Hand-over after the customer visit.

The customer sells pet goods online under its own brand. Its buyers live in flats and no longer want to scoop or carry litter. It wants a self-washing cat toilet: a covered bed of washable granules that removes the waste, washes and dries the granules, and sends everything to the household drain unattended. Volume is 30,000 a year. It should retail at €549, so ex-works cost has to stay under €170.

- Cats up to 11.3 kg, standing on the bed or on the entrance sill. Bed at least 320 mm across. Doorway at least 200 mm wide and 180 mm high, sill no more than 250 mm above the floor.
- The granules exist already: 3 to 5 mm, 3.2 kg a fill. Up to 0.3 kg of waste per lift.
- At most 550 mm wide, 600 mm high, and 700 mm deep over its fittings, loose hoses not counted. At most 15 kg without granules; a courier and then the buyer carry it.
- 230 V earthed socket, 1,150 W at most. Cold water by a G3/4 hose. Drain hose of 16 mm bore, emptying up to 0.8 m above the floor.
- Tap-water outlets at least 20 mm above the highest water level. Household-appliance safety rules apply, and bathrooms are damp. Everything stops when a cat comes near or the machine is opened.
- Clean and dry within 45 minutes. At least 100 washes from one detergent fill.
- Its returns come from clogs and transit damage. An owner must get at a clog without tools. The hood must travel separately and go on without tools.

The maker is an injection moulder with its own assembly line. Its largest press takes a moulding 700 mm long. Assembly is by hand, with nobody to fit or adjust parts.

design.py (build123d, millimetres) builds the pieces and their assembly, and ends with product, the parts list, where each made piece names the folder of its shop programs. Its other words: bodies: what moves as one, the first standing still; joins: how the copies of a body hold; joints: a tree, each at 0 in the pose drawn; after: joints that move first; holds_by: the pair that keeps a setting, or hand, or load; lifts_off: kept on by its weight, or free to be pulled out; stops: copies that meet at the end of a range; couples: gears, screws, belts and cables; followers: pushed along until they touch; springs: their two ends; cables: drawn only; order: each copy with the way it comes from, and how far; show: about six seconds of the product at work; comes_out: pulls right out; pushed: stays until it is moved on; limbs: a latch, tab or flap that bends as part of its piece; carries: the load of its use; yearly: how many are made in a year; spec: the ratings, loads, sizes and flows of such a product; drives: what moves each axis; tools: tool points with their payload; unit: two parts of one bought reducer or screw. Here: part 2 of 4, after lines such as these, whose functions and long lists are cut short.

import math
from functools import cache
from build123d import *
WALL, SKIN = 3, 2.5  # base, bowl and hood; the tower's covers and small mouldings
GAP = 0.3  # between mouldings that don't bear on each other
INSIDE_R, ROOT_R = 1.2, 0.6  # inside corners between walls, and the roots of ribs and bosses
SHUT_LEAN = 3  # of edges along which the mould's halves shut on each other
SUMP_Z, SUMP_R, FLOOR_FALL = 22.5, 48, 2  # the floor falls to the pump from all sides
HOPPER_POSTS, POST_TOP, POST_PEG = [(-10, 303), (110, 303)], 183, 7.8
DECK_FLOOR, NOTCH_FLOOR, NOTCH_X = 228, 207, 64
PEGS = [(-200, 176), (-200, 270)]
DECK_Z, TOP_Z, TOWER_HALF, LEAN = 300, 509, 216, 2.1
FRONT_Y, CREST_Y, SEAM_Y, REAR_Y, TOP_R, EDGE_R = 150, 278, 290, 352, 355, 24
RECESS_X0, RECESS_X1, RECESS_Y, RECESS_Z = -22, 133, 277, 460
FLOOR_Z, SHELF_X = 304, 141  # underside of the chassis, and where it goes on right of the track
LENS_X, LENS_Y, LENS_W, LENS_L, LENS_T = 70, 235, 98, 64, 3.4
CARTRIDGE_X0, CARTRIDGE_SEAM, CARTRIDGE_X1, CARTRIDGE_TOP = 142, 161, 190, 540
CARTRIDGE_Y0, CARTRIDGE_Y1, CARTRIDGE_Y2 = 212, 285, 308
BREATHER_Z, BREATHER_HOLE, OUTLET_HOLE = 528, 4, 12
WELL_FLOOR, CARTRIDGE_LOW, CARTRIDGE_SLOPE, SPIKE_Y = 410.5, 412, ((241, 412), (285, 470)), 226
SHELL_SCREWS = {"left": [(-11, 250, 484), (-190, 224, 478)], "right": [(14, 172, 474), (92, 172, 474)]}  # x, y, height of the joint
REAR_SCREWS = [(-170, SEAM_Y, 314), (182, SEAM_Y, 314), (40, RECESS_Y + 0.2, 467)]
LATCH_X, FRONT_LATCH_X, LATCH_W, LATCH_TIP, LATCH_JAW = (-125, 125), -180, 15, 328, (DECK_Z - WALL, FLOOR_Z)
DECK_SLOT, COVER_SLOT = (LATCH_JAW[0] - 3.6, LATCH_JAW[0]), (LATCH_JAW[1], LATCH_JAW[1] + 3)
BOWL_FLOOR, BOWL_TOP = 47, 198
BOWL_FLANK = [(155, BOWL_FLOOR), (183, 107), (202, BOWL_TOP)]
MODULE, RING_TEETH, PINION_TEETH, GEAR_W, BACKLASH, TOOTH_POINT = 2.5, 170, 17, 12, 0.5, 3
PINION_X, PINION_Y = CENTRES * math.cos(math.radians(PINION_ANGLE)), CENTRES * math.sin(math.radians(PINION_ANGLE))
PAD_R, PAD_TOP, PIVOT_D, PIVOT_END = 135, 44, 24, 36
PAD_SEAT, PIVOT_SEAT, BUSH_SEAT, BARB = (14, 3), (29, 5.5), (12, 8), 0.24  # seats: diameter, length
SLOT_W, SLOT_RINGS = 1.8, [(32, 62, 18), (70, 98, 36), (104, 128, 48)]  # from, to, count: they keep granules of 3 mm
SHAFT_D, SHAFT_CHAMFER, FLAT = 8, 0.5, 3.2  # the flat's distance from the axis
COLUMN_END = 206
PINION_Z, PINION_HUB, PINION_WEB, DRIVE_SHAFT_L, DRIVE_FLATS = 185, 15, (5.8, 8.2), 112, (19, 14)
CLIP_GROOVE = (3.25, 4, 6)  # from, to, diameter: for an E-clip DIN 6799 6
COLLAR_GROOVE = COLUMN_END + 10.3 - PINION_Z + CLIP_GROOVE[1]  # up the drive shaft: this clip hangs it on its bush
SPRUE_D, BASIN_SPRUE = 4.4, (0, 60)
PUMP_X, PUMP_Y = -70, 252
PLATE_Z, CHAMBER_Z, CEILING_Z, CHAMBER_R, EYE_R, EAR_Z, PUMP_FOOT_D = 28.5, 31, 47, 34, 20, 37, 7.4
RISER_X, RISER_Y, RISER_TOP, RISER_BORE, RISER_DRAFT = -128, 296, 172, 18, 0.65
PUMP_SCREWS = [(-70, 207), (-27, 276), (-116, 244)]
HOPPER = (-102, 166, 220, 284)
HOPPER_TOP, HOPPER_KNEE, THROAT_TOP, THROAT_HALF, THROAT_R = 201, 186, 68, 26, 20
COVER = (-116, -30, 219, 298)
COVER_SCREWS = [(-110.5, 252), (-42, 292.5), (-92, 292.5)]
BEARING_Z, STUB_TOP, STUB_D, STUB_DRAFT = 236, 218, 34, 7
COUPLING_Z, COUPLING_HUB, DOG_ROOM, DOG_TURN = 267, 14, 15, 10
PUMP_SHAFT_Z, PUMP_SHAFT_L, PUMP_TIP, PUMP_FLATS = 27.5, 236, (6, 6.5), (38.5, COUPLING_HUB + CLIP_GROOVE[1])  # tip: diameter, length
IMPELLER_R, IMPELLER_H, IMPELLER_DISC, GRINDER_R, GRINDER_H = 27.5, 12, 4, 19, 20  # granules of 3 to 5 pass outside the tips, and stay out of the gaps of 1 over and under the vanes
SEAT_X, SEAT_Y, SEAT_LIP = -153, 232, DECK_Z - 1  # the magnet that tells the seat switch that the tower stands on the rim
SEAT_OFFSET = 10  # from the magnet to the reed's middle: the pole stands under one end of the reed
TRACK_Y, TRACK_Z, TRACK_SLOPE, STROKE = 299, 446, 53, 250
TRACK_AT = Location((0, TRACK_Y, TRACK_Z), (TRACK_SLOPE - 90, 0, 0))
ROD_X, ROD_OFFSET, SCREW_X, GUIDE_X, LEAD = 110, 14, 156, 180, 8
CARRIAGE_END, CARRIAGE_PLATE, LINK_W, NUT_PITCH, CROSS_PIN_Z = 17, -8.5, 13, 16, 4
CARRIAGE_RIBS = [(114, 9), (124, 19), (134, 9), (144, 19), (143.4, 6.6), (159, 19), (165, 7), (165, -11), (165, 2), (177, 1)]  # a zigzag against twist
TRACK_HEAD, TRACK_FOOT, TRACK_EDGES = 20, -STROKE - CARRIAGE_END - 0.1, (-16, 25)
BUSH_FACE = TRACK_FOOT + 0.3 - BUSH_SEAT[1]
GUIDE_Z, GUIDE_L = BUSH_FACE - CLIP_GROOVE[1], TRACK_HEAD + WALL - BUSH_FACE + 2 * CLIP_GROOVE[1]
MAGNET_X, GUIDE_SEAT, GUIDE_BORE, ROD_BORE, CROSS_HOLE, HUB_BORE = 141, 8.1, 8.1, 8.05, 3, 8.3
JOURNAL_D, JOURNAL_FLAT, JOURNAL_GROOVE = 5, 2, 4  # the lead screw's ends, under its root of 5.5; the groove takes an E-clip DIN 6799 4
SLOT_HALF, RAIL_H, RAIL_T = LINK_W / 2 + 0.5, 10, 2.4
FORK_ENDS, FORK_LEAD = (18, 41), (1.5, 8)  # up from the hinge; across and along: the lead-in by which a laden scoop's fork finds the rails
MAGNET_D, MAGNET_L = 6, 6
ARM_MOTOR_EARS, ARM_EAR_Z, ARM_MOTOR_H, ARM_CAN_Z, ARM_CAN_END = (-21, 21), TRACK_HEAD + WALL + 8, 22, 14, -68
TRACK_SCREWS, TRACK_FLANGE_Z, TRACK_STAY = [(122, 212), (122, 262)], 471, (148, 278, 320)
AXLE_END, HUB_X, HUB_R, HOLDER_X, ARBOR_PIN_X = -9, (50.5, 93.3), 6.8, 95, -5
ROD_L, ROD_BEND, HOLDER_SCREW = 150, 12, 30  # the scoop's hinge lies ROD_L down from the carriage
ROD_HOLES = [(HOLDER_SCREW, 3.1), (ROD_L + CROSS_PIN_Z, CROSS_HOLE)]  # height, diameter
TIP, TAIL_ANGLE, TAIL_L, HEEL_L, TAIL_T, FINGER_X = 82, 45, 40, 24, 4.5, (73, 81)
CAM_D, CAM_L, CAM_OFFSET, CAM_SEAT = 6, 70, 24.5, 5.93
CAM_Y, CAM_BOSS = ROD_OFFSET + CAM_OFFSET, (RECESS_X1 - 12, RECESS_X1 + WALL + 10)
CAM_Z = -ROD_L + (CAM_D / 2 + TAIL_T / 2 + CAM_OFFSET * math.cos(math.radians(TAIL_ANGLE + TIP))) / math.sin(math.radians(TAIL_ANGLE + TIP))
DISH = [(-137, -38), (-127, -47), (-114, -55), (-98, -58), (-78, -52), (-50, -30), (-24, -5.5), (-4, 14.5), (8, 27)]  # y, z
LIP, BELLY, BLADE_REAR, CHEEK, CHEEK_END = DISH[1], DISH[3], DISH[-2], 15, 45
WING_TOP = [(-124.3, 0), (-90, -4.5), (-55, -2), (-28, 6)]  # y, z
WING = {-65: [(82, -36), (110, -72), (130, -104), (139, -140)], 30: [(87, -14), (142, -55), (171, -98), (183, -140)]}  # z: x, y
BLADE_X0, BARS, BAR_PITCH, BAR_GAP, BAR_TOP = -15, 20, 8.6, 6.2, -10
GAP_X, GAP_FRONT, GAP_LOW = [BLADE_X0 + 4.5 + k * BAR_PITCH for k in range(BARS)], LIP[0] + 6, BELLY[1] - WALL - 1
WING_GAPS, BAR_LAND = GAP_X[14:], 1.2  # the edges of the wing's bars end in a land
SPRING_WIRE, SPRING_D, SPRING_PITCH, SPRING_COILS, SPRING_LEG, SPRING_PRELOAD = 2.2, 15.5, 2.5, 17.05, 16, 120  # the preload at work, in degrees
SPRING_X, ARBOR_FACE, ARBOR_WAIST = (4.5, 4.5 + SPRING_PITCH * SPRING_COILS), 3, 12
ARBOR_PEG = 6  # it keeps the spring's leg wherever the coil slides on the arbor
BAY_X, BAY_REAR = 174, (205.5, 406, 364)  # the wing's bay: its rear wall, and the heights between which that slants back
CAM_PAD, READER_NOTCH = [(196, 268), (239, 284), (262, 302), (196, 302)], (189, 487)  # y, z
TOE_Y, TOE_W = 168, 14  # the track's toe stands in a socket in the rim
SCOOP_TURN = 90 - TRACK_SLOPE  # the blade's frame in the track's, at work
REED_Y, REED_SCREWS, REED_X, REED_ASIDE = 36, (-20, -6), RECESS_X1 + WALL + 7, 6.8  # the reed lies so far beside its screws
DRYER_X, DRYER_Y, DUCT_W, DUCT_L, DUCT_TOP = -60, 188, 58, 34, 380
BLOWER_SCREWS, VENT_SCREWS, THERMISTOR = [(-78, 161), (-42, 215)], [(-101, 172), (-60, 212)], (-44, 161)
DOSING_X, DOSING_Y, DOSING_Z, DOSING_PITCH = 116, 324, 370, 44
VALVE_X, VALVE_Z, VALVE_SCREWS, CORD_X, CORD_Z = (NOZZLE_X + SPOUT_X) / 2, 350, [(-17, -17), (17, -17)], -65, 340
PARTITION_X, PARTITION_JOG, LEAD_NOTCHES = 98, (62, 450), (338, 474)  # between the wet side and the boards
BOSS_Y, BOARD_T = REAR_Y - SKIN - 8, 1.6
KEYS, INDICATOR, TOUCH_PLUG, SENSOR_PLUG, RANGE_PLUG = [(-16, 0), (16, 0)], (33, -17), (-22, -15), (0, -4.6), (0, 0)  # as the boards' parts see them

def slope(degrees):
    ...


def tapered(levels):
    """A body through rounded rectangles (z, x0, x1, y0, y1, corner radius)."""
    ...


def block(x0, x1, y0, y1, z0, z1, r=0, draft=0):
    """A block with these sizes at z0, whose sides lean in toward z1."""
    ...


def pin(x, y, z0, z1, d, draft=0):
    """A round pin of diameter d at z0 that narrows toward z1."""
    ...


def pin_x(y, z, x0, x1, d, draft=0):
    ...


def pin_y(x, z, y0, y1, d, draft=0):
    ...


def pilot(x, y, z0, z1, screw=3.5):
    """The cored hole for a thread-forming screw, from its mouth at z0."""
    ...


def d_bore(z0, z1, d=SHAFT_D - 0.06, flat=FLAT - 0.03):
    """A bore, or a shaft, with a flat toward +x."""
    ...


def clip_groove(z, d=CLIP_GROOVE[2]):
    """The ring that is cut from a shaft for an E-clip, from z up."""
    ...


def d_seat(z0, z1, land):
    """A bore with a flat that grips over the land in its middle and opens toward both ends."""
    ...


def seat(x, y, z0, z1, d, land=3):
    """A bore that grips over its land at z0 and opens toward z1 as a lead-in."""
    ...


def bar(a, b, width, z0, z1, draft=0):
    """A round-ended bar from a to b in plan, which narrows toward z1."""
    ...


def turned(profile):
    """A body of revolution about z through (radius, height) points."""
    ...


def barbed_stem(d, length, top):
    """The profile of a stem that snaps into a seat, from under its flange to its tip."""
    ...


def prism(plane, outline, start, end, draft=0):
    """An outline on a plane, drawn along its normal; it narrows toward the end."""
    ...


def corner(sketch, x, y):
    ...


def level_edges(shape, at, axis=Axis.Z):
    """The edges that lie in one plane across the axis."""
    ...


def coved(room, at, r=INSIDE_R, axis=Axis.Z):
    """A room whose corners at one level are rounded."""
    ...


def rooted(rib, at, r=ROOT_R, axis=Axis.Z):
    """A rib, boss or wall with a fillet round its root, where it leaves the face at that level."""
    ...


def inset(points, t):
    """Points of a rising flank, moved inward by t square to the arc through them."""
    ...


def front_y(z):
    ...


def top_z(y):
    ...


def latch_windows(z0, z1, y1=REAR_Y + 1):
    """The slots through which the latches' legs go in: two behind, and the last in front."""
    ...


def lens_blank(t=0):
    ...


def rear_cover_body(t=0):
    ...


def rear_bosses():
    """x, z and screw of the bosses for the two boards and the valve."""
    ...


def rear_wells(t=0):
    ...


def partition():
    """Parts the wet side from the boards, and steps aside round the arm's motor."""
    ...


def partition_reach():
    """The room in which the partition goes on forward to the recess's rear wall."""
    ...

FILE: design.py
def make_rear_cover():
    """Carries the boards on the dry side of its partition, the water valve and the dosing pump on the other."""
    inside = REAR_Y - SKIN
    with BuildPart() as cover:
        add(rear_cover_body())
        add(rear_cover_body(SKIN), mode=Mode.SUBTRACT)
        add(partition() & rear_cover_body(SKIN / 2) & block(0, 200, SEAM_Y + GAP, REAR_Y, DECK_Z, TOP_Z))
        fillet([e for e in cover.edges() if e.length > 20 and e.center().Y > SEAM_Y + 5 and e.is_interior and 0 < e.center().X < PARTITION_X + 3], ROOT_R)
        add(partition() & partition_reach())
        add([block(PARTITION_JOG[0] - 9, PARTITION_X + 9, z - 6, z + 6, -RECESS_Y + 5, -SEAM_Y - 1, 0, 2).moved(Location(Plane.XZ)) for z in LEAD_NOTCHES], mode=Mode.SUBTRACT)  # for the leads
        add([rooted(well, inside, INSIDE_R, Axis.Y) for well in rear_wells(SKIN)])
        add(rear_wells() + [pin_y(x, z, y - 1, y + 5, 3.8) for x, y, z in REAR_SCREWS], mode=Mode.SUBTRACT)
        for z in (DOSING_Z - DOSING_PITCH / 2, DOSING_Z + DOSING_PITCH / 2):
            add(rooted(pin_y(DOSING_X, z, inside + 1, DOSING_Y, 7.8, 0.7), inside, axis=Axis.Y))
            add(pilot(DOSING_X, z, -DOSING_Y, -inside).moved(Location(Plane.XZ)), mode=Mode.SUBTRACT)
        # ribs at the valve's bosses take the torque of the hose's nut
        add([block(x - 0.8, x + 0.8, z - 10, z + 10, -inside - 1, -BOSS_Y - 0.5, 0, 1).moved(Location(Plane.XZ)) for x, z, _ in rear_bosses()[8:]])
        for x, z, screw in rear_bosses():
            add(rooted(pin_y(x, z, inside + 1, BOSS_Y, 2 * screw + 0.4, 1), inside, axis=Axis.Y))
            add(pilot(x, z, -BOSS_Y, -inside - 0.6, screw).moved(Location(Plane.XZ)), mode=Mode.SUBTRACT)
        with BuildSketch(Plane.XZ.offset(-REAR_Y)):
            with Locations((-134, 362)), GridLocations(56, 6.5, 2, 12):
                SlotOverall(52, 4)  # the dryer's air inlet
            with Locations((CORD_X, CORD_Z)):
                Circle(16.3 / 2)  # gland M16
            with Locations((VALVE_X, VALVE_Z)):
                Circle(27 / 2)  # the valve's G3/4 inlet
        extrude(amount=SKIN, mode=Mode.SUBTRACT)
        add(latch_windows(*COVER_SLOT)[:2], mode=Mode.SUBTRACT)
    return cover.part


def make_tower_latch():
    """Holds the tower down on the deck; the nose on its lower leg clicks into the deck, and its ramp lets go at a pull of 30 N."""
    (low, high), back, t = LATCH_JAW, REAR_Y + 0.2, 2.2
    nose = [(LATCH_TIP + 5.9, low), (LATCH_TIP + 4.7, low + 1.2), (LATCH_TIP + 3.9, low + 1.2), (LATCH_TIP, low - 0.8), (LATCH_TIP, low - t + 0.4)]
    level, stem, end = low + 1.5, back + t + 7, back + 2 * t + 7  # the grip stands in line with the nose, so that a pull doesn't cock it
    half = [(back + t, 1.3), (stem, 1.3), (stem, 6), (end, 6)]
    grip = [(back + t, low - t), *[(y, level - z) for y, z in half], *[(y, level + z) for y, z in half[::-1]], (back + t, high + t)]
    leg = [(back, high + t), (LATCH_TIP + 8, high + t - 0.4), (LATCH_TIP + 8, high + 0.6), (LATCH_TIP + 10, high)]
    with BuildPart() as latch:
        add(prism(Plane.YZ, [*nose, *grip, *leg, (back, high), (back, low)], -LATCH_W / 2, LATCH_W / 2))
    return latch.part


def make_touch_lens():
    """Smoked, and flush with the arched top; its back is printed black, but for the two keys' signs and the indicator's window."""
    with BuildPart() as lens:
        add(lens_blank())
        add(pin_x(0, -TOP_R, -60, 60, 2 * TOP_R), mode=Mode.INTERSECT)
        add(pin(INDICATOR[0], -INDICATOR[1], -LENS_T, 1.4 - LENS_T, 5, 5), mode=Mode.SUBTRACT)  # the indicator stands in this pocket
    return lens.part


def cartridge_body(x0, x1, t):
    """One half of the cartridge, from its seam at x0 to its side at x1."""
    outline = [(CARTRIDGE_Y0, CARTRIDGE_TOP), (CARTRIDGE_Y0, CARTRIDGE_LOW), *CARTRIDGE_SLOPE, (CARTRIDGE_Y1, TOP_Z + 1.5), (CARTRIDGE_Y2, TOP_Z + 1.5), (CARTRIDGE_Y2, CARTRIDGE_TOP)]
    way = math.copysign(1, x1 - x0)
    with BuildPart() as body:
        with BuildSketch(Plane(origin=(x0 - way * t, 0, 0), x_dir=(0, way, 0), z_dir=(way, 0, 0))) as side:
            Polygon(*[(way * y, z) for y, z in outline[:: int(way)]], align=None)
            fillet(side.vertices(), 4)
            if t:
                offset(amount=-t)
        extrude(amount=abs(x1 - x0), taper=1)
        fillet(body.faces().sort_by(Axis.X)[-1 if way > 0 else 0].edges(), 2.5 - t)
    return body.part


def cartridge_half(side_x, tongue):
    with BuildPart() as half:
        add(cartridge_body(CARTRIDGE_SEAM, side_x, 0))
        add(cartridge_body(CARTRIDGE_SEAM, CARTRIDGE_X1, 0.8), mode=tongue)  # the step of the welded seam
        add(cartridge_body(CARTRIDGE_SEAM, side_x, 1.6), mode=Mode.SUBTRACT)
        seats = [pin(CARTRIDGE_SEAM, SPIKE_Y, CARTRIDGE_LOW - 1, CARTRIDGE_LOW + 4, OUTLET_HOLE), pin_y(CARTRIDGE_SEAM, BREATHER_Z, CARTRIDGE_Y2 - 4, CARTRIDGE_Y2 + 1, BREATHER_HOLE)]
        add(seats, mode=Mode.SUBTRACT)  # for the outlet valve and the breather
    return half.part


def make_cartridge_tub():
    return cartridge_half(CARTRIDGE_X1, Mode.ADD)


def make_cartridge_lid():
    return cartridge_half(CARTRIDGE_X0, Mode.SUBTRACT)


# ---------------------------------------------------------------- bowl and its drive


def gear_teeth(count, z0, z1, phase=0):
    """Involute teeth of MODULE, drafted from z0 toward z1 and pointed there, so that they slide into mesh; the ring's flanks are as good as straight."""
    pitch_r = MODULE * count / 2
    base_r, root_r, tip_r = pitch_r * math.cos(math.radians(20)), pitch_r - 1.25 * MODULE, pitch_r + MODULE
    involute = lambda r: math.tan(a := math.acos(min(base_r / r, 1))) - a
    radii = [root_r, tip_r] if count > 100 else [root_r, base_r, pitch_r - 0.5, pitch_r + 0.4, pitch_r + 1.4, tip_r]
    with BuildPart() as gear:
        for z in (z0, z1 - math.copysign(TOOTH_POINT, z1 - z0), z1):
            thin = abs(z - z0) * slope(0.7)
            flank = [(r - thin, 0.05 / r if z == z1 else (math.pi * MODULE / 4 - BACKLASH / 4 - thin) / pitch_r + involute(pitch_r) - involute(r)) for r in radii]
            tooth = [(r, -a) for r, a in flank] + flank[::-1]
            with BuildSketch(Plane.XY.offset(z)):
                Polygon(*[(r * math.cos(t := a + 2 * math.pi * (k + phase) / count), r * math.sin(t)) for k in range(count) for r, a in tooth], align=None)
        loft(ruled=True)
    return gear.part


def bowl_body(t=0, top=BOWL_TOP):
    flank = inset(BOWL_FLANK, t)
    with BuildPart() as body:
        with BuildSketch(Plane.XZ) as section:
            with BuildLine():
                ThreePointArc(*flank)
                Polyline(flank[2], (flank[2][0] + 0.1, BOWL_TOP + 3), (0, BOWL_TOP + 3), (0, flank[0][1]), flank[0])
            make_face()
            with Locations((0, BOWL_FLOOR + t)):
                Rectangle(220, top - BOWL_FLOOR - t, align=Align.MIN, mode=Mode.INTERSECT)
            fillet(corner(section, *flank[0]), 12 - t)
        revolve(axis=Axis.Z)
    return body.part


def make_bowl():
    """Turns on a spigot and two running rings, and drains through the slots in its floor."""
    gear_low, gear_in = BOWL_TOP - GEAR_W, MODULE * (RING_TEETH / 2 - 1.25) - 2.2
    with BuildPart() as bowl:
        add(gear_teeth(RING_TEETH, gear_low, BOWL_TOP, 0.5))
        add(pin(0, 0, gear_low - 1, BOWL_TOP - WALL, 2 * gear_in + 0.3, 1), mode=Mode.SUBTRACT)
        add(bowl_body(0, BOWL_TOP - 1))
        add(bowl_body(WALL, BOWL_TOP + 1), mode=Mode.SUBTRACT)
        for r, low, w in ((PAD_R, PAD_TOP, 3), (101, 41, 2), (66, 41, 2), (PIVOT_D / 2 + 3, PAD_TOP, 2)):
            add(turned([(r - w / 2, BOWL_FLOOR + 1), (r - w / 2 + 0.15, low), (r + w / 2 - 0.15, low), (r + w / 2, BOWL_FLOOR + 1)]))
        add([turned([(PIVOT_D / 2 - 2.4, BOWL_FLOOR + 1), (PIVOT_D / 2 - 2.2, PIVOT_END), (PIVOT_D / 2 - 0.8, PIVOT_END), (PIVOT_D / 2 - 0.1, PIVOT_END + 1), (PIVOT_D / 2, BOWL_FLOOR + 1)]), pin(0, 0, BOWL_FLOOR + 1, PIVOT_END, SPRUE_D, 0.5)])
        with BuildSketch(Plane.XY.offset(BOWL_FLOOR)):
            for r0, r1, count in SLOT_RINGS:
                with PolarLocations((r0 + r1) / 2, count):
                    Rectangle(r1 - r0, SLOT_W)
        extrude(amount=WALL, mode=Mode.SUBTRACT)
    return bowl.part


def make_bowl_pad():
    with BuildPart() as pad:
        add(turned([(0, 0), (10, 0), (11, -0.8), (11, -2), *barbed_stem(*PAD_SEAT, -2), (5.5, -3.5 - PAD_SEAT[1]), (5.3, -2), (0, -2)]))
    return pad.part


def make_pivot_bush():
    bore, flange = PIVOT_D / 2 + 0.2, PIVOT_SEAT[0] / 2 + 2
    with BuildPart() as bush:
        add(turned([(bore + 0.8, 0), (flange, 0), (flange, -2), *barbed_stem(*PIVOT_SEAT, -2), (bore, -3.5 - PIVOT_SEAT[1]), (bore, -0.8)]))
    return bush.part


def bush_body(shaft_d):
    """Runs dry, over the flood line; its flange stands on z = 0."""
    bore = shaft_d / 2 + 0.1
    with BuildPart() as bush:
        add(turned([(bore + 0.5, 2), (8, 2), (8, 0), *barbed_stem(*BUSH_SEAT, 0), (bore, -1.5 - BUSH_SEAT[1]), (bore, 1.5)]))
    return bush.part


def make_bush():
    return bush_body(SHAFT_D)


def make_screw_bush():
    return bush_body(JOURNAL_D)


def bush_seat(x, y, middle):
    return [seat(x, y, middle, middle + way * 5, BUSH_SEAT[0], 2.8) for way in (-1, 1)]


def make_pinion():
    with BuildPart() as pinion:
        add(gear_teeth(PINION_TEETH, PINION_HUB - 1, 0))
        add([pin(0, 0, -1, PINION_WEB[0], 32, 1), pin(0, 0, PINION_HUB, PINION_WEB[1], 31.8, 1)], mode=Mode.SUBTRACT)
        add([pin(0, 0, 7, 0, 13, 1), pin(0, 0, 7, PINION_HUB, 13, 1)])
        fillet([e for z in PINION_WEB for e in level_edges(pinion, z)], INSIDE_R)
        add(d_bore(-1, PINION_HUB + 1), mode=Mode.SUBTRACT)
    return pinion.part


def shaft_flats(length, flats):
    return [block(FLAT, 9, -9, 9, -1, flats[0]), block(FLAT, 9, -9, 9, length - flats[1], length + 1)]


def grooved_end():
    r, c, (z0, z1, groove) = SHAFT_D / 2, SHAFT_CHAMFER, CLIP_GROOVE
    return [(0, 0), (r - c, 0), (r, c), (r, z0), (groove / 2, z0), (groove / 2, z1), (r, z1)]


def make_drive_shaft():
    r, c = SHAFT_D / 2, SHAFT_CHAMFER
    with BuildPart() as shaft:
        add(turned([*grooved_end(), (r, DRIVE_SHAFT_L - c), (r - c, DRIVE_SHAFT_L), (0, DRIVE_SHAFT_L)]))
        add([*shaft_flats(DRIVE_SHAFT_L, DRIVE_FLATS), clip_groove(COLLAR_GROOVE)], mode=Mode.SUBTRACT)
    return shaft.part


def make_shaft_sleeve():
    """Joins the flats of the bowl motor and the drive shaft."""
    with BuildPart() as sleeve:
        add([pin(0, 0, 15, 0, 13.4, 1), pin(0, 0, 15, 30, 13.4, 1)])
        add(d_seat(0, 30, 15), mode=Mode.SUBTRACT)
    return sleeve.part


# ---------------------------------------------------------------- hopper and waste pump

VOLUTE_START = (PUMP_X + 7, PUMP_Y + 23)


def volute(t, z0, z1, draft=1, r=0):
    """The pump's chamber and its tangential way to the riser, grown by t, with a radius r at z1."""
    chamber, way = pin(PUMP_X, PUMP_Y, z0, z1, 2 * (CHAMBER_R + t), draft), bar(VOLUTE_START, (RISER_X, RISER_Y), RISER_BORE + 1 + 2 * t, z0, z1, draft)
    return coved(chamber, z1, r) + coved(way, z1, r) if r else chamber + way


def throat(t, z0, z1, draft=0):
    half = THROAT_HALF + t
    return block(PUMP_X - half, PUMP_X + half, PUMP_Y - half, PUMP_Y + half, z0, z1, THROAT_R + t, draft)


def make_pump_plate():
    """Shuts the chamber from below, lets the basin's water in and bears the shaft's tip; its three screw bosses are the pump's feet."""
    with BuildPart() as plate:
        add(volute(SKIN + 2.2, PLATE_Z, CHAMBER_Z + 2.5))
        for x, y in PUMP_SCREWS:
            add([bar((PUMP_X, PUMP_Y), (x, y), PUMP_FOOT_D + 2, PLATE_Z, CHAMBER_Z), *[pin(x, y, PLATE_Z, end, PUMP_FOOT_D, 0.7) for end in (SUMP_Z + WALL, EAR_Z)]])
            add(pilot(x, y, EAR_Z, SUMP_Z), mode=Mode.SUBTRACT)
        add(volute(SKIN + 0.2, CHAMBER_Z, CHAMBER_Z + 3, -1), mode=Mode.SUBTRACT)
        add([pin(PUMP_X, PUMP_Y, PLATE_Z, PUMP_SHAFT_Z + PUMP_TIP[1], 11.4, 1)])
        add(pin(PUMP_X, PUMP_Y, PLATE_Z - 1, 40, PUMP_TIP[0] + 0.25), mode=Mode.SUBTRACT)
        with BuildSketch(Plane.XY.offset(PLATE_Z)), Locations((PUMP_X, PUMP_Y)), PolarLocations(15, 8):
            SlotOverall(13, 5)
        extrude(amount=CHAMBER_Z - PLATE_Z, mode=Mode.SUBTRACT)
    return plate.part


def riser_d(z):
    return RISER_BORE + 4.6 - 2 * (z - CEILING_Z - SKIN + 1) * slope(RISER_DRAFT)


def make_pump_housing():
    roof = CEILING_Z + SKIN
    with BuildPart() as housing:
        add(volute(SKIN, CHAMBER_Z, roof))
        add([bar((PUMP_X, PUMP_Y), hole, 10, EAR_Z, EAR_Z + SKIN) for hole in PUMP_SCREWS])
        add(rooted(throat(SKIN + 2.4, roof - 1, roof + 10, 1), roof, INSIDE_R))
        add(rooted(pin(RISER_X, RISER_Y, roof - 1, RISER_TOP, riser_d(roof - 1), RISER_DRAFT), roof, INSIDE_R) & (volute(SKIN, CHAMBER_Z, roof + 2) + pin(RISER_X, RISER_Y, roof + 2, RISER_TOP, 30)))
        with Locations((RISER_X, RISER_Y, RISER_TOP)):
            add(turned([(0, 0), (riser_d(RISER_TOP) / 2 - 0.1, 0), (riser_d(RISER_TOP - 2) / 2 + BARB, -2), (riser_d(RISER_TOP) / 2 - 0.1, -3.5), (0, -3.5)]))  # a bead behind the hose's clamp
        add([volute(0, CHAMBER_Z - 1, CEILING_Z, r=INSIDE_R), coved(throat(SKIN + 0.15, roof, roof + 11, -0.6), roof, ROOT_R), pin(RISER_X, RISER_Y, CEILING_Z - 1, RISER_TOP + 1, RISER_BORE, RISER_DRAFT)], mode=Mode.SUBTRACT)
        add([pin(PUMP_X, PUMP_Y, CEILING_Z - 1, roof + 1, 2 * EYE_R)] + [pin(x, y, EAR_Z - 1, EAR_Z + 4, 3.8) for x, y in PUMP_SCREWS], mode=Mode.SUBTRACT)
    return housing.part


def hopper_body(t=0):
    """The funnel's inside, grown by t."""
    x0, x1, y0, y1 = HOPPER
    ring = lambda z, s: (z, PUMP_X - THROAT_HALF - s, PUMP_X + THROAT_HALF + s, PUMP_Y - THROAT_HALF - s, PUMP_Y + THROAT_HALF + s, THROAT_R + s)
    mouth = lambda z, s: (z, x0 - s, x1 + s, y0 - s, y1 + s, THROAT_R + s)
    past, roof = SKIN - t, CEILING_Z + SKIN
    return tapered([ring(roof - past, t - 0.05), ring(THROAT_TOP - 0.6 * t, t + 0.13), mouth(HOPPER_KNEE - 0.6 * t, t - 0.3), mouth(HOPPER_TOP + past, t)])


def make_hopper():
    """Welded into the pump's socket; its two ears drop over the basin's pegs, and it lifts out with the pump for cleaning."""
    with BuildPart() as hopper:
        add(hopper_body(SKIN))
        chamfer(level_edges(hopper, CEILING_Z + SKIN), 0.5)  # leads into the socket, and clears its rounded corner
        add(block(COVER[0], COVER[1], COVER[2] + 3, COVER[3], HOPPER_TOP - SKIN, HOPPER_TOP, 12))
        add([pin(x, y, HOPPER_TOP - 1, HOPPER_TOP - 12, 7, 1) for x, y in COVER_SCREWS])
        add([bar((x, HOPPER[3] - 4), (x, y), 16, HOPPER_TOP - SKIN, HOPPER_TOP) for x, y in HOPPER_POSTS])
        add([pin(x, y, HOPPER_TOP - 4, HOPPER_TOP + 1, POST_PEG - 0.3) for x, y in HOPPER_POSTS], mode=Mode.SUBTRACT)
        add([hopper_body()] + [pilot(x, y, HOPPER_TOP, HOPPER_TOP - 12) for x, y in COVER_SCREWS], mode=Mode.SUBTRACT)
    return hopper.part


def cover_stub(t, z0, z1):
    """The cone on the hopper's cover, grown by t."""
    return pin(PUMP_X, PUMP_Y, z0, z1, STUB_D + 2 * t - 2 * (z0 - HOPPER_TOP) * slope(STUB_DRAFT), STUB_DRAFT)


def make_hopper_cover():
    with BuildPart() as cover:
        add([block(*COVER, HOPPER_TOP, HOPPER_TOP + SKIN, 12), cover_stub(0, HOPPER_TOP, STUB_TOP)])
        add([cover_stub(-SKIN, HOPPER_TOP - 1, STUB_TOP + 1)] + [pin(x, y, HOPPER_TOP - 1, HOPPER_TOP + 4, 3.8) for x, y in COVER_SCREWS], mode=Mode.SUBTRACT)
    return cover.part


def make_bearing_boot():
    """Stretched over the cover's cone. It gives at about 4 N a millimetre, so that the three dogs centre the shaft and its bush runs all but unloaded."""
    foot, neck = HOPPER_TOP + SKIN, BEARING_Z - BUSH_SEAT[1]
    with BuildPart() as boot:
        add(cover_stub(0.9, foot, BEARING_Z))
        add(cover_stub(-0.85, foot - 1, BEARING_Z - 2), mode=Mode.SUBTRACT)
        add(pin(PUMP_X, PUMP_Y, BEARING_Z - 1, neck, 16.4, 1))
        add([seat(PUMP_X, PUMP_Y, neck + 4, neck + 4 + way * 5, BUSH_SEAT[0] - 0.7, 2.8) for way in (-1, 1)], mode=Mode.SUBTRACT)
    return boot.part


def make_pump_shaft():
    """Impeller and grinder lie between the plate and the shoulder of the lower flat; an E-clip holds the coupling on the upper."""
    r, c, tip_r, tip = SHAFT_D / 2, SHAFT_CHAMFER, PUMP_TIP[0] / 2, PUMP_TIP[1]
    with BuildPart() as shaft:
        add(turned([(0, 0), (tip_r - c, 0), (tip_r, c), (tip_r, tip), (r - 0.3, tip), (r, tip + 0.3), (r, PUMP_SHAFT_L - c), (r - c, PUMP_SHAFT_L), (0, PUMP_SHAFT_L)]))
        add([*shaft_flats(PUMP_SHAFT_L, PUMP_FLATS), clip_groove(PUMP_SHAFT_L - CLIP_GROOVE[1])], mode=Mode.SUBTRACT)
    return shaft.part


def make_impeller():
    """Two pumps, parted by a full disc: the upper vanes draw from the hopper, and the shorter lower ones suck the basin dry."""
    low, high, faces = CHAMBER_Z + 1 - PUMP_SHAFT_Z - PUMP_TIP[1], IMPELLER_H, (IMPELLER_DISC - 1, IMPELLER_DISC + 1)
    with BuildPart() as impeller:
        add([pin(0, 0, IMPELLER_DISC, 0, 13, 1), pin(0, 0, IMPELLER_DISC, high, 13, 1), pin(0, 0, *faces, 2 * IMPELLER_R + 4)])
        for root, tip, end in (((3, 4.2), (IMPELLER_R - 2.2, -6), high), ((9.6, 1.5), (IMPELLER_R - 4.5, -5), low)):
            add([bar(root, tip, 2.4, IMPELLER_DISC, end, 1).rotate(Axis.Z, 72 * k) for k in range(5)])
        fillet([e for z in faces for e in level_edges(impeller, z) if e.length < 2 * IMPELLER_R], 0.8)
        add(pin(0, 0, low - 1, high + 1, 2 * IMPELLER_R), mode=Mode.INTERSECT)
        add(d_seat(0, high, 6), mode=Mode.SUBTRACT)
    return impeller.part


def make_grinder():
    """Two flat vanes with bevelled tips, which beat the waste against the square throat."""
    with BuildPart() as grinder:
        add(pin(0, 0, GRINDER_H, 0, 13.2, 0.7))
        with BuildSketch(Plane.XY.offset(GRINDER_H)):
            Polygon((GRINDER_R, 1.5), (4 - GRINDER_R, 1.5), (-GRINDER_R, -0.7), (-GRINDER_R, -1.5), (GRINDER_R - 4, -1.5), (GRINDER_R, 0.7), align=None)
        extrude(amount=-12, taper=0.6)
        add(d_seat(0, GRINDER_H, 11), mode=Mode.SUBTRACT)
    return grinder.part


def make_coupling():
    """One half of the dog coupling. Its three pointed dogs slide past the other half's as the tower is lowered; its disc slings water off the shaft."""
    eaves, ends, width = DOG_ROOM - 5, ((11, 0), (15.2, 0)), 4
    with BuildPart() as coupling:
        add([pin(0, 0, -SKIN, 0, 38), pin(0, 0, -1, -COUPLING_HUB, 13.2, 1)])
        dog = bar(*ends, width, 0, eaves, 1) + bar(*ends, width - 2 * eaves * slope(1), eaves, DOG_ROOM - 2, 27)
        add([dog.rotate(Axis.Z, DOG_TURN + 120 * k) for k in range(3)])
        add(d_bore(-COUPLING_HUB - 1, 1), mode=Mode.SUBTRACT)
    return coupling.part


# ---------------------------------------------------------------- scoop arm

TAIL_TURN = 90 - TAIL_ANGLE - SCOOP_TURN  # the tail's direction in the blade's frame, from y
LEG_FACE = (SPRING_D + SPRING_WIRE) / 2  # from the axle to the face on which a leg of the spring bears
SPRING_END = Vector(SPRING_D / 2, -SPRING_LEG).rotate(Axis.Z, -360 * SPRING_COILS)
SPRING_TIPS = [(SPRING_D / 2, SPRING_LEG, 0), (SPRING_END.X, SPRING_END.Y, SPRING_PITCH * SPRING_COILS)]
ARBOR_ON_ROD = Rot(SCOOP_TURN - TIP + 360 * (SPRING_COILS % 1), 0, 0) * Location(Plane.YZ)


@cache
def dish(t=0):
    """All that lies over the blade's curve, lowered by t."""
    line = Edge.make_spline(list(map(Vector, DISH)))
    with BuildPart() as body:
        with BuildSketch(Plane.YZ.offset(-60)):
            with BuildLine():
                curve = Spline([line @ u - (line % u).rotate(Axis.Z, 90) * t for u in (k / 16 for k in range(17))])
                Polyline(curve @ 1, ((curve @ 1).X, 60), ((curve @ 0).X, 60), curve @ 0)
            make_face()
        extrude(amount=260, dir=(1, 0, 0))
    return body.part


def blade_plan(t=0):
    """The blade seen from above, less t: straight on the side of the bowl's centre, flared on the side of its wall."""
    with BuildPart() as body:
        for z, points in WING.items():
            left = BLADE_X0 + t - z * slope(1)
            with BuildSketch(Plane.XY.offset(z)):
                with BuildLine():
                    wing = Spline([(x - t, y - t * (0 < k < 3) / 2) for k, (x, y) in enumerate(points)])
                    Polyline(wing @ 1, (left, points[-1][1]), (left, 20), ((wing @ 0).X, 20), wing @ 0)
                make_face()
        loft(ruled=True)
    return body.part


@cache
def blade_edges():
    """The room within the blade's edges: the lip, the wing's top, the low left cheek and the rear."""
    lip_z, rear_y = LIP[1], BLADE_REAR[0]
    with BuildPart() as body:
        with BuildSketch(Plane.YZ.offset(-50)):
            with BuildLine():
                top = Spline([*WING_TOP, BLADE_REAR])
                Polyline(top @ 1, (rear_y + 1, lip_z - 25), (WING_TOP[0][0] + (lip_z - 25) * slope(SHUT_LEAN), lip_z - 25), top @ 0)
            make_face()
        extrude(amount=245, dir=(1, 0, 0))
        add(dish().moved(Pos(0, 0, CHEEK)) & block(-55, CHEEK_END, -150, 20, -70, 70), mode=Mode.SUBTRACT)
    return body.part


def blade_gaps():
    """The gaps between the bars run on up the wing; staggered braces cross the long ones."""
    gaps = []
    for k, x in enumerate(GAP_X):
        brace, end, right = -106 + 3 * k, -32 if x < HUB_X[0] - BAR_PITCH else -42, x + BAR_GAP + 0.3
        for y0, y1 in [(GAP_FRONT, brace - 2), (brace + 2, end)] if k < 13 else [(GAP_FRONT, end)]:
            gaps.append(block(x, right, y0, y1, GAP_LOW, BAR_TOP, 0, 0.55))
        if x in WING_GAPS:  # the land under the next bar
            gaps.append(block(right - 2, right + 2, GAP_FRONT, end, GAP_LOW, BAR_TOP, 0, 0.55) - wing_slice(0, right - 0.3 + BAR_LAND))
    return gaps


def wing_slice(t, x):
    """The blade's plan, less t, as it is cut at x, drawn out to both sides."""
    cut = section(blade_plan(t), Plane.YZ.offset(x), mode=Mode.PRIVATE).face()
    return Solid.extrude(cut.moved(Pos(-5)), (10, 0, 0))


@cache
def blade_room():
    """The scoop's inside, with a land on top of each of the wing's bars as far as its top rail."""
    inside, lands = blade_plan(WALL), []
    rail = lambda x: max(v.Y for v in inside.intersect(Edge.make_line((x, -150, BAR_TOP), (x, 0, BAR_TOP))).vertices()) - 0.3
    for x in WING_GAPS:
        left, edge, right = x - 4.5, x + 0.5, x + 3.4
        reach = [(left, GAP_FRONT), (right, GAP_FRONT), (right, rail(right)), (edge, rail(edge)), (left, rail(edge))]
        lands.append(wing_slice(WALL, x + 0.3 - BAR_LAND) & prism(Plane.XY, reach, BAR_TOP, GAP_LOW, SHUT_LEAN))
    return inside.fuse(*lands) & dish()


def make_scoop():
    """A pocketed grate with a flared wing, on a hub that turns on the rod's end; it digs against its heel, and the cam pin tips it by its finger."""
    across = lambda shape: shape.moved(Location(Plane.YZ))
    with BuildPart() as scoop:
        add(blade_plan() & dish(WALL) & blade_edges())
        add([blade_room(), *blade_gaps()], mode=Mode.SUBTRACT)
        add([pin_x(0, 0, HUB_X[0], FINGER_X[0], 2 * HUB_R), pin_x(0, 0, FINGER_X[0], HUB_X[1], 2 * HUB_R, 1)])
        gussets = [block(x, x + WALL, -39, -HUB_R + 2, 14, -27, 0, 0.7) & prism(Plane.YZ, [(-40, -24), (-3, -5), (-3, 15), (-40, 15)], 0, 100) for x in (HUB_X[0], 65, 80)]
        add([rib - dish(WALL / 2) for rib in (*gussets, block(HUB_X[0], 84.5, -HUB_R - 0.4, 0, 14, -1, 0, 0.7) & blade_edges())])
        for length, x1 in ((TAIL_L, FINGER_X[1]), (HEEL_L, HUB_X[1])):
            add(across(bar((0, 0), (length - TAIL_T / 2, 0), TAIL_T, FINGER_X[0], x1).rotate(Axis.Z, TAIL_TURN)))
        add(prism(Plane.YZ, [(0, 0), (34, 4), (34, 2), (5, -HUB_R), (0, -HUB_R + 0.3)], *FINGER_X) & block(FINGER_X[0] + 2, FINGER_X[1] - 2, -5, TAIL_L, 5, -12, 0, 1))  # a rib under the finger
        add([block(SPRING_X[1] - 4, HUB_X[0] + WALL, LEG_FACE - 0.04, LEG_FACE + 4, 0.5, -SPRING_LEG, 0, 0.6), block(HUB_X[0], HUB_X[0] + WALL, 0, LEG_FACE + 1, 0.5, -SPRING_LEG, 0, 0.6)])  # the spring's tab
        add(pin_x(0, 0, HUB_X[0] - 1, HOLDER_X, HUB_BORE), mode=Mode.SUBTRACT)
    return scoop.part


def make_scoop_spring():
    """Wound left-hand about z, with a straight leg at each end; it presses the blade into the bed with 0.55 N m."""
    height = SPRING_PITCH * SPRING_COILS
    with BuildPart() as spring:
        add(ring(SPRING_D - SPRING_WIRE - 0.04, SPRING_D + SPRING_WIRE + 0.02, -SPRING_WIRE / 2 - 0.02, height + SPRING_WIRE / 2 + 0.02))
        add([pin_y(SPRING_D / 2, 0, 0, SPRING_LEG, SPRING_WIRE), pin_y(SPRING_D / 2, height, 0, -SPRING_LEG, SPRING_WIRE).rotate(Axis.Z, -360 * SPRING_COILS)])
    return spring.part


def arbor_moulding():
    with BuildPart() as arbor:
        add([pin(0, 0, ARBOR_FACE, AXLE_END, 14, 1), pin(0, 0, ARBOR_FACE, HUB_X[0] - 0.3, 12.8, 0.5)])
        peg = [(LEG_FACE - 0.03, SPRING_LEG - 8), (LEG_FACE + 4, SPRING_LEG - 8), (LEG_FACE + 4, SPRING_LEG), (LEG_FACE - 0.03, SPRING_LEG)]
        add(prism(Plane.XY, [(-4, 4), (5, -3), *peg[1:], (LEG_FACE - 4, SPRING_LEG)], ARBOR_FACE, ARBOR_FACE - 4, 1))
        add(prism(Plane.XY, peg, ARBOR_FACE, ARBOR_FACE + ARBOR_PEG, 0.6))
        add([pin(0, 0, ARBOR_WAIST, end, SHAFT_D + 0.05, -0.5) for end in (AXLE_END - 1, HUB_X[0])], mode=Mode.SUBTRACT)
    return arbor.part


def make_spring_arbor():
    """Carries the spring and keeps the scoop on its axle; it is turned to wind the spring, and then pinned."""
    with BuildPart() as arbor:
        add(arbor_moulding())
        add(pin_x(0, ARBOR_PIN_X, -8, 8, CROSS_HOLE), mode=Mode.SUBTRACT)
    return arbor.part

def make_scoop_rod():
    """Bent from round bar: the long leg runs up the track's z, the short one is the scoop's axle."""
    top = ROD_L + CARRIAGE_END
    with BuildPart() as rod:
        with BuildLine(Plane.XZ):
            FilletPolyline((ROD_X, top), (ROD_X, 0), (AXLE_END, 0), radius=ROD_BEND)
        with BuildSketch(Plane.XY.offset(top)), Locations((ROD_X, 0)):
            Circle(SHAFT_D / 2)
        sweep()
        add([pin_x(0, z, ROD_X - 6, ROD_X + 6, d) for z, d in ROD_HOLES] + [pin_x(0, ARBOR_PIN_X, -6, 6, CROSS_HOLE).moved(ARBOR_ON_ROD)], mode=Mode.SUBTRACT)
    return rod.part


def make_scoop_holder():
    """Sits on the axle and straddles the rod. The scoop's heel digs against its lug; its fork runs between the track's rails and takes the cam's push."""
    face, along = HOLDER_X + WALL, Vector(0, 1).rotate(Axis.Z, -TAIL_ANGLE)
    lug = [along * r + along.rotate(Axis.Z, 90) * (TAIL_T / 2 + w) for r, w in ((11, -0.04), (HEEL_L - 2, -0.04), (HEEL_L - 2, 4), (11, 4))]
    inner, outer, (low, top) = SHAFT_D / 2 - 0.1, SLOT_HALF - 0.1, FORK_ENDS
    prong = [(inner, low), (outer, low), (outer, top - FORK_LEAD[1]), (outer - FORK_LEAD[0], top), (inner, top)]
    with BuildPart() as holder:
        add(prism(Plane.YZ, [(-8, -3.5), (-3.5, -8), (3.5, -8), (8, -3.5), (16, 14), (16, 20), (8, 42), (-8, 42)], HOLDER_X, face))
        for side in (-1, 1):
            add(prism(Plane.YZ, [(side * y, z) for y, z in prong[::side]], face, RECESS_X1 - RAIL_H + 3.5, 0.5))
        add([prism(Plane.YZ, [(p.X, p.Y) for p in lug], HOLDER_X, HOLDER_X - 6.5, 0.7), pin_x(0, HOLDER_SCREW, face - 1, ROD_X - SHAFT_D / 2, 8.4, 1)])
        add([pilot(0, HOLDER_SCREW, ROD_X - SHAFT_D / 2, HOLDER_X - 1, 2.9).moved(Location(Plane.YZ)), pin_x(0, 0, HOLDER_X - 1, face + 1, SHAFT_D + 0.05)], mode=Mode.SUBTRACT)
    return holder.part


def carriage_body(t, z0, z1, draft):
    """A link through the track's slot, and a wide box round the nut to the guide rod."""
    half, left, low = LINK_W / 2 - t, SCREW_X - 14 + t, t - 12.5
    box = [(left, low), (SCREW_X + 9, low), (GUIDE_X, 1 - half), (GUIDE_X, half - 1), (SCREW_X + 10 - t / 2, ROD_OFFSET + half), (left, ROD_OFFSET + half)]
    return prism(Plane.XY, box, z0, z1, draft).fuse(bar((ROD_X, ROD_OFFSET), (SCREW_X - 6, ROD_OFFSET), 2 * half, z0, z1, draft), pin(GUIDE_X, 0, z0, z1, 2 * half, draft))


def carriage_moulding():
    floor = CARRIAGE_PLATE + SKIN
    with BuildPart() as carriage:
        add(carriage_body(0, CARRIAGE_PLATE, CARRIAGE_END, 0.5))
        upright = [e for e in carriage.edges() if e.bounding_box().size.Z > 20]
        fillet([e for e in upright if e.is_interior], INSIDE_R)
        room = carriage_body(SKIN, floor, CARRIAGE_END + 1, -0.5)
        diagonals = [bar(a, b, 2.2, floor, CARRIAGE_END + 2, 0.5) for a, b in zip(CARRIAGE_RIBS, CARRIAGE_RIBS[1:])]
        cells = room.cut(*diagonals, *[pin(x, y, floor, CARRIAGE_END + 2, LINK_W - 0.2, 0.5) for x, y in ((ROD_X, ROD_OFFSET), (GUIDE_X, 0))])
        for cell in cells.solids():
            add(cell.fillet(INSIDE_R if cell.center().X > SCREW_X - 4 else ROOT_R, [e for e in cell.edges() if e.center().Z < CARRIAGE_END]), mode=Mode.SUBTRACT)
        add([pin(GUIDE_X, 0, CARRIAGE_PLATE, -CARRIAGE_END, 12.4, 1), pin(GUIDE_X, 0, CARRIAGE_END, TRACK_HEAD - 0.1, 12, 1)] + [rooted(pin(SCREW_X, i * NUT_PITCH / 2, floor - 1, floor + 6, 6.2, 1), floor) for i in (-1, 1)])
        add([pin(x, y, -CARRIAGE_END - 1, TRACK_HEAD, d) for x, y, d in ((ROD_X, ROD_OFFSET, ROD_BORE), (SCREW_X, 0, 10.3), (GUIDE_X, 0, GUIDE_BORE))], mode=Mode.SUBTRACT)
        add([pilot(SCREW_X, i * NUT_PITCH / 2, CARRIAGE_PLATE, floor + 6, 2.9) for i in (-1, 1)], mode=Mode.SUBTRACT)
        # two fingers under the plate snap over the magnet
        r, top = MAGNET_D / 2 + 0.02, CARRIAGE_PLATE - MAGNET_L
        fingers = turned([(r, floor - 1), (r + 1.4, floor - 1), (r + 1.2, top - 1.6), (r + 0.2, top - 1.6), (r - BARB, top - 0.4), (r - BARB, top - 0.05), (r, top)])
        with Locations((MAGNET_X, ROD_OFFSET)):
            add(fingers & block(-6, 6, -1.8, 1.8, floor, top - 2, 0, 1))
    return carriage.part


def make_carriage():
    """Runs on the guide rod, takes the lead nut, and reaches through the track's slot to the scoop rod."""
    with BuildPart() as carriage:
        add(carriage_moulding())
        add(pin_x(ROD_OFFSET, CROSS_PIN_Z, ROD_X - 8, ROD_X + 13, CROSS_HOLE), mode=Mode.SUBTRACT)
    return carriage.part


def make_guide_rod():
    """Pressed into the track's foot; an E-clip at each end holds it along the track."""
    end = grooved_end()
    with BuildPart() as rod:
        add(turned(end + [(r, GUIDE_L - z) for r, z in reversed(end)]))
    return rod.part


def track_end_holes(end):
    """The holes in the track's head (1) or foot (-1), which run along the track."""
    if end > 0:
        return [pin(x, 0, TRACK_HEAD - 0.6, TRACK_HEAD + 5, d) for x, d in ((SCREW_X, SHAFT_D + 1), (GUIDE_X, GUIDE_SEAT))] + [pilot(SCREW_X, y, ARM_EAR_Z, TRACK_HEAD + 1, 2.9) for y in ARM_MOTOR_EARS]
    return [pin(SCREW_X, 0, TRACK_FOOT + 1, TRACK_FOOT - 12, BUSH_SEAT[0], -0.6), seat(GUIDE_X, 0, TRACK_FOOT + 0.4, TRACK_FOOT - 12, SHAFT_D - 0.06, 4.4)]


def along_track(offset, z):
    """The y at which a line along the track, so far behind the lead screw, passes the height z."""
    return TRACK_Y + offset / math.sin(math.radians(TRACK_SLOPE)) + (z - TRACK_Z) / slope(TRACK_SLOPE)


def wing_bay(t=0):
    """The bay in which the scoop's wing parks, grown by t; its floor covers the lead screw."""
    (rear, knee_z, low_z), floor = BAY_REAR, TRACK_EDGES[0] - 0.5 + t
    front, foot = (3, DECK_Z + 1) if t == SKIN else (-12, DECK_Z - 5)
    outline = [(front_y(foot) + front, foot), (along_track(floor, foot), foot), (along_track(floor, low_z), low_z), (rear + t, knee_z), (rear + t, RECESS_Z + t), (front_y(RECESS_Z) + front, RECESS_Z + t)]
    return prism(Plane.YZ, outline, RECESS_X1 + (1 if t == SKIN else -1), BAY_X + t, 0.7).moved(TRACK_AT.inverse())


def bay_mouth():
    """All that lies behind and over the bay's open edges, which lean."""
    outline = [(front_y(DECK_Z + 1) + 3, DECK_Z + 1), (SEAM_Y, DECK_Z + 1), (SEAM_Y, TOP_Z), (front_y(TOP_Z) + 3, TOP_Z)]
    return prism(Plane.YZ, outline, RECESS_X1 + 1, BAY_X + 10, SHUT_LEAN).moved(TRACK_AT.inverse())


def under_roof(y0, y1):
    """Points just under the shells' arched top."""
    return [(y, top_z(y) - SKIN - 0.6) for y in (y0 + (y1 - y0) * k / 8 for k in range(9))]


def make_track():
    """The recess's right wall, up to the roof: slotted and railed for the carriage, with a head for the motor and a foot for screw and guide rod."""
    x0, x1, (edge0, edge1), upright = RECESS_X1, RECESS_X1 + WALL, TRACK_EDGES, TRACK_AT.inverse()
    head, foot, flange = TRACK_HEAD + WALL, TRACK_FOOT - WALL, TRACK_FLANGE_Z + SKIN
    across = lambda *sizes: block(*sizes).moved(Location(Plane.YZ))
    with BuildPart() as track:
        wall = [(front_y(301) + 3, 301), (RECESS_Y - 1, 301), (RECESS_Y - 1, 308), (SEAM_Y - 4, 308), *under_roof(SEAM_Y - 4, front_y(flange) + 3.3)]
        toe = [(TOE_Y + i * w, z) for i, w, z in ((-1, TOE_W / 2, 224), (-1, TOE_W / 2, 211), (-1, 4, NOTCH_FLOOR + 1), (1, 4, NOTCH_FLOOR + 1), (1, TOE_W / 2, 211), (1, TOE_W / 2, 222), (1, TOE_W / 2 + 13, 260))]
        add([prism(Plane.YZ, outline, x0, x1).moved(upright) for outline in (wall, CAM_PAD, toe)])
        add([across(edge0, edge1, foot, head, x0, x1), across(0, REED_Y + 6, REED_SCREWS[0] - 8, REED_SCREWS[1] + 6, x0, x1)])
        over_wall = Solid.extrude(track.faces().sort_by(Axis.X)[0].moved(Pos(-50)), (100, 0, 0))
        on_wall = lambda rib, at, r=ROOT_R: rooted(rib, at, r, Axis.X) & over_wall
        for stop, outer, y0 in ((TRACK_HEAD, head, ARM_MOTOR_EARS[0] - 4.5), (TRACK_FOOT, foot, edge0)):
            way = math.copysign(1, outer)
            inner = [(x, stop + way * (x - GUIDE_X + 6) * slope(0.7)) for x in (x0, GUIDE_X + 8)]
            plan = [(x0, y0), (SCREW_X + 6, y0 + 0.5), (GUIDE_X + 8, -7), (GUIDE_X + 8, 7), (SCREW_X + 6, edge1), (x0, edge1 + 0.5)]
            add(prism(Plane.XY, plan, stop - way, outer) & prism(Plane.XZ, [*inner, (GUIDE_X + 8, outer), (x0, outer)], -40, 40))
            add(on_wall(across(edge0 + 1, edge1 - 1, *sorted((inner[0][1], outer - way * 1.5)), x0, x1 + 4, 0, 0.7), x1, INSIDE_R))
        add([on_wall(wing_bay(SKIN) & bay_mouth(), x1, INSIDE_R)] + [on_wall(across(y, y + 2.4, foot + 1, head - 1, x1 - 1, x1 + 10, 0, 1), x1) for y in (edge0, edge1 - 2.4)])
        bay = wing_bay().solid()
        add(bay.fillet(INSIDE_R, [e for e in bay.edges() if e.center().X > x0]), mode=Mode.SUBTRACT)
        add(bar(READER_NOTCH, (READER_NOTCH[0], TOP_Z), 4, x0 - 1, x1 + 1).moved(upright * Location(Plane.YZ)), mode=Mode.SUBTRACT)
        for side in (-1, 1):  # the rails, with a lead-in for the holder's fork
            rail = [(SLOT_HALF, foot + 12), (SLOT_HALF + RAIL_T - 1.1, foot + 1), (SLOT_HALF + RAIL_T, foot + 1), (SLOT_HALF + RAIL_T, head - 1), (SLOT_HALF, head - 1)]
            add(on_wall(prism(Plane.YZ, [(ROD_OFFSET + side * y, z) for y, z in rail[::-side]], x0, x0 - RAIL_H, 0.6), x0))
        add([rooted(pin(SCREW_X, y, head - 1, ARM_EAR_Z, 6.2, 1), head) for y in ARM_MOTOR_EARS] + [rooted(pin(x, 0, foot + 1, BUSH_FACE, d, 1), foot, 0.5) for x, d in ((SCREW_X, 16.6), (GUIDE_X, 12.6))])
        add(across(ROD_OFFSET - SLOT_HALF + 0.2, ROD_OFFSET + SLOT_HALF - 0.2, TRACK_FOOT + 1, TRACK_HEAD - 2, x0 - 1, x1 + 1), mode=Mode.SUBTRACT)
        add(track_end_holes(1) + track_end_holes(-1), mode=Mode.SUBTRACT)
        add([on_wall(pin_x(CAM_Y, CAM_Z, x1, CAM_BOSS[0], 11.2, 1), x0), on_wall(pin_x(CAM_Y, CAM_Z, x1, CAM_BOSS[1], 10.6, 1), x1)])
        add([on_wall(bar((CAM_Y, CAM_Z), (edge1 - 1.2, CAM_Z + reach), 2.2, x1 - 1, x1 + 9.5, 1).moved(Location(Plane.YZ)), x1) for reach in (-26, 0, 20)])
        stay = (upright * Pos(0, TRACK_STAY[1] - 5, TRACK_STAY[2])).position
        add([on_wall(bar((CAM_Y, CAM_Z), end, 2.4, x0 + 1, CAM_BOSS[0] + 0.5, 1).moved(Location(Plane.YZ)), x0) for end in ((stay.Y, stay.Z), (edge1 - 1.5, CAM_Z - 7))])
        add(pin_x(CAM_Y, CAM_Z, *CAM_BOSS, CAM_SEAT), mode=Mode.SUBTRACT)
        for z in REED_SCREWS:
            add(on_wall(pin_x(REED_Y, z, x1 - 1, REED_X, 6.2, 1), x1))
            add(pilot(REED_Y, z, REED_X, x0 + 1.5, 2.9).moved(Location(Plane.YZ)), mode=Mode.SUBTRACT)
        end, y, z = TRACK_STAY
        add(on_wall(pin_x(y, z, x1 - 1, end, 7.6, 0.7).moved(upright), x1))
        add(pilot(y, z, end, x1 - 0.8).moved(upright * Location(Plane.YZ)), mode=Mode.SUBTRACT)
        for x, y in TRACK_SCREWS:
            add(on_wall(across(y - 10, y + 10, TRACK_FLANGE_Z, flange, x0 + 1, x - 6, 0, 0.5).moved(upright), x0, INSIDE_R))
            add(bar((x, y), (x - 12, y), 3.8, TRACK_FLANGE_Z - 1, flange + 1).moved(upright), mode=Mode.SUBTRACT)
    return track.part


# ---------------------------------------------------------------- chassis, dryer, water and sensors


CHASSIS_FRONT = front_y(FLOOR_Z + WALL) + SKIN + GAP
SEAT_SWITCH_AT = Pos(SEAT_X + SEAT_OFFSET, SEAT_Y, FLOOR_Z + WALL + 1.5) * Rot(0, 0, 90) * Pos(REED_ASIDE, -sum(REED_SCREWS) / 2)


def chassis_posts(t=0):
    """Hollow posts up to the covers and the blower; t is how far in from their skin."""
    posts = [pin(x, y, (FLOOR_Z if x < RECESS_X0 else RECESS_Z) + 1 - 2 * bool(t), z - t, (25 if x < RECESS_X0 else 15) - 2 * t, 1.5) for side in SHELL_SCREWS.values() for x, y, z in side]
    posts += [pin(x, y, FLOOR_Z + 1 - 2 * bool(t), DUCT_TOP - 12 - t, 13.4 - 2 * t, 1) for x, y in BLOWER_SCREWS]
    return posts


def chassis_wells(t=0):
    """The column and the two locating pegs, which hang under the floor."""
    top = FLOOR_Z + 2 + 2 * bool(t)
    return [pin(PINION_X, PINION_Y, top, COLUMN_END + t, 34 - 2 * t, 2.5)] + [pin(x, y, top, DECK_Z - 12 + t, 12.8 - 2 * t, 1.3) for x, y in PEGS]


def hood(t=0):
    """The recess in which the scoop parks, grown by t."""
    body = block(RECESS_X0 - t, RECESS_X1 + 30, 120, RECESS_Y + t, DECK_Z - 1, RECESS_Z + t, 0, 1).solid()
    return body.fillet(1.5 + t, [e for e in body.edges() if DECK_Z < e.center().Z < RECESS_Z])


def rear_screw_holes():
    return [pilot(x, z, -y, 13 - y).moved(Location(Plane.XZ)) for x, y, z in REAR_SCREWS]


def arm_passage(rear):
    """The opening in the recess's rear wall through which the carriage runs."""
    return prism(Plane.XZ, [(PARTITION_X + 3, 298), (SHELF_X + 3, 298), (SHELF_X + 3, RECESS_Z), (PARTITION_X + 5, RECESS_Z)], -rear, -260)


def behind_front(x0, x1):
    """All that lies behind the chassis's front edge, which leans as the shells' front does."""
    return prism(Plane.YZ, [(CHASSIS_FRONT, FLOOR_Z), (SEAM_Y, FLOOR_Z), (SEAM_Y, 470), (CHASSIS_FRONT + 3, 470)], x0, x1)
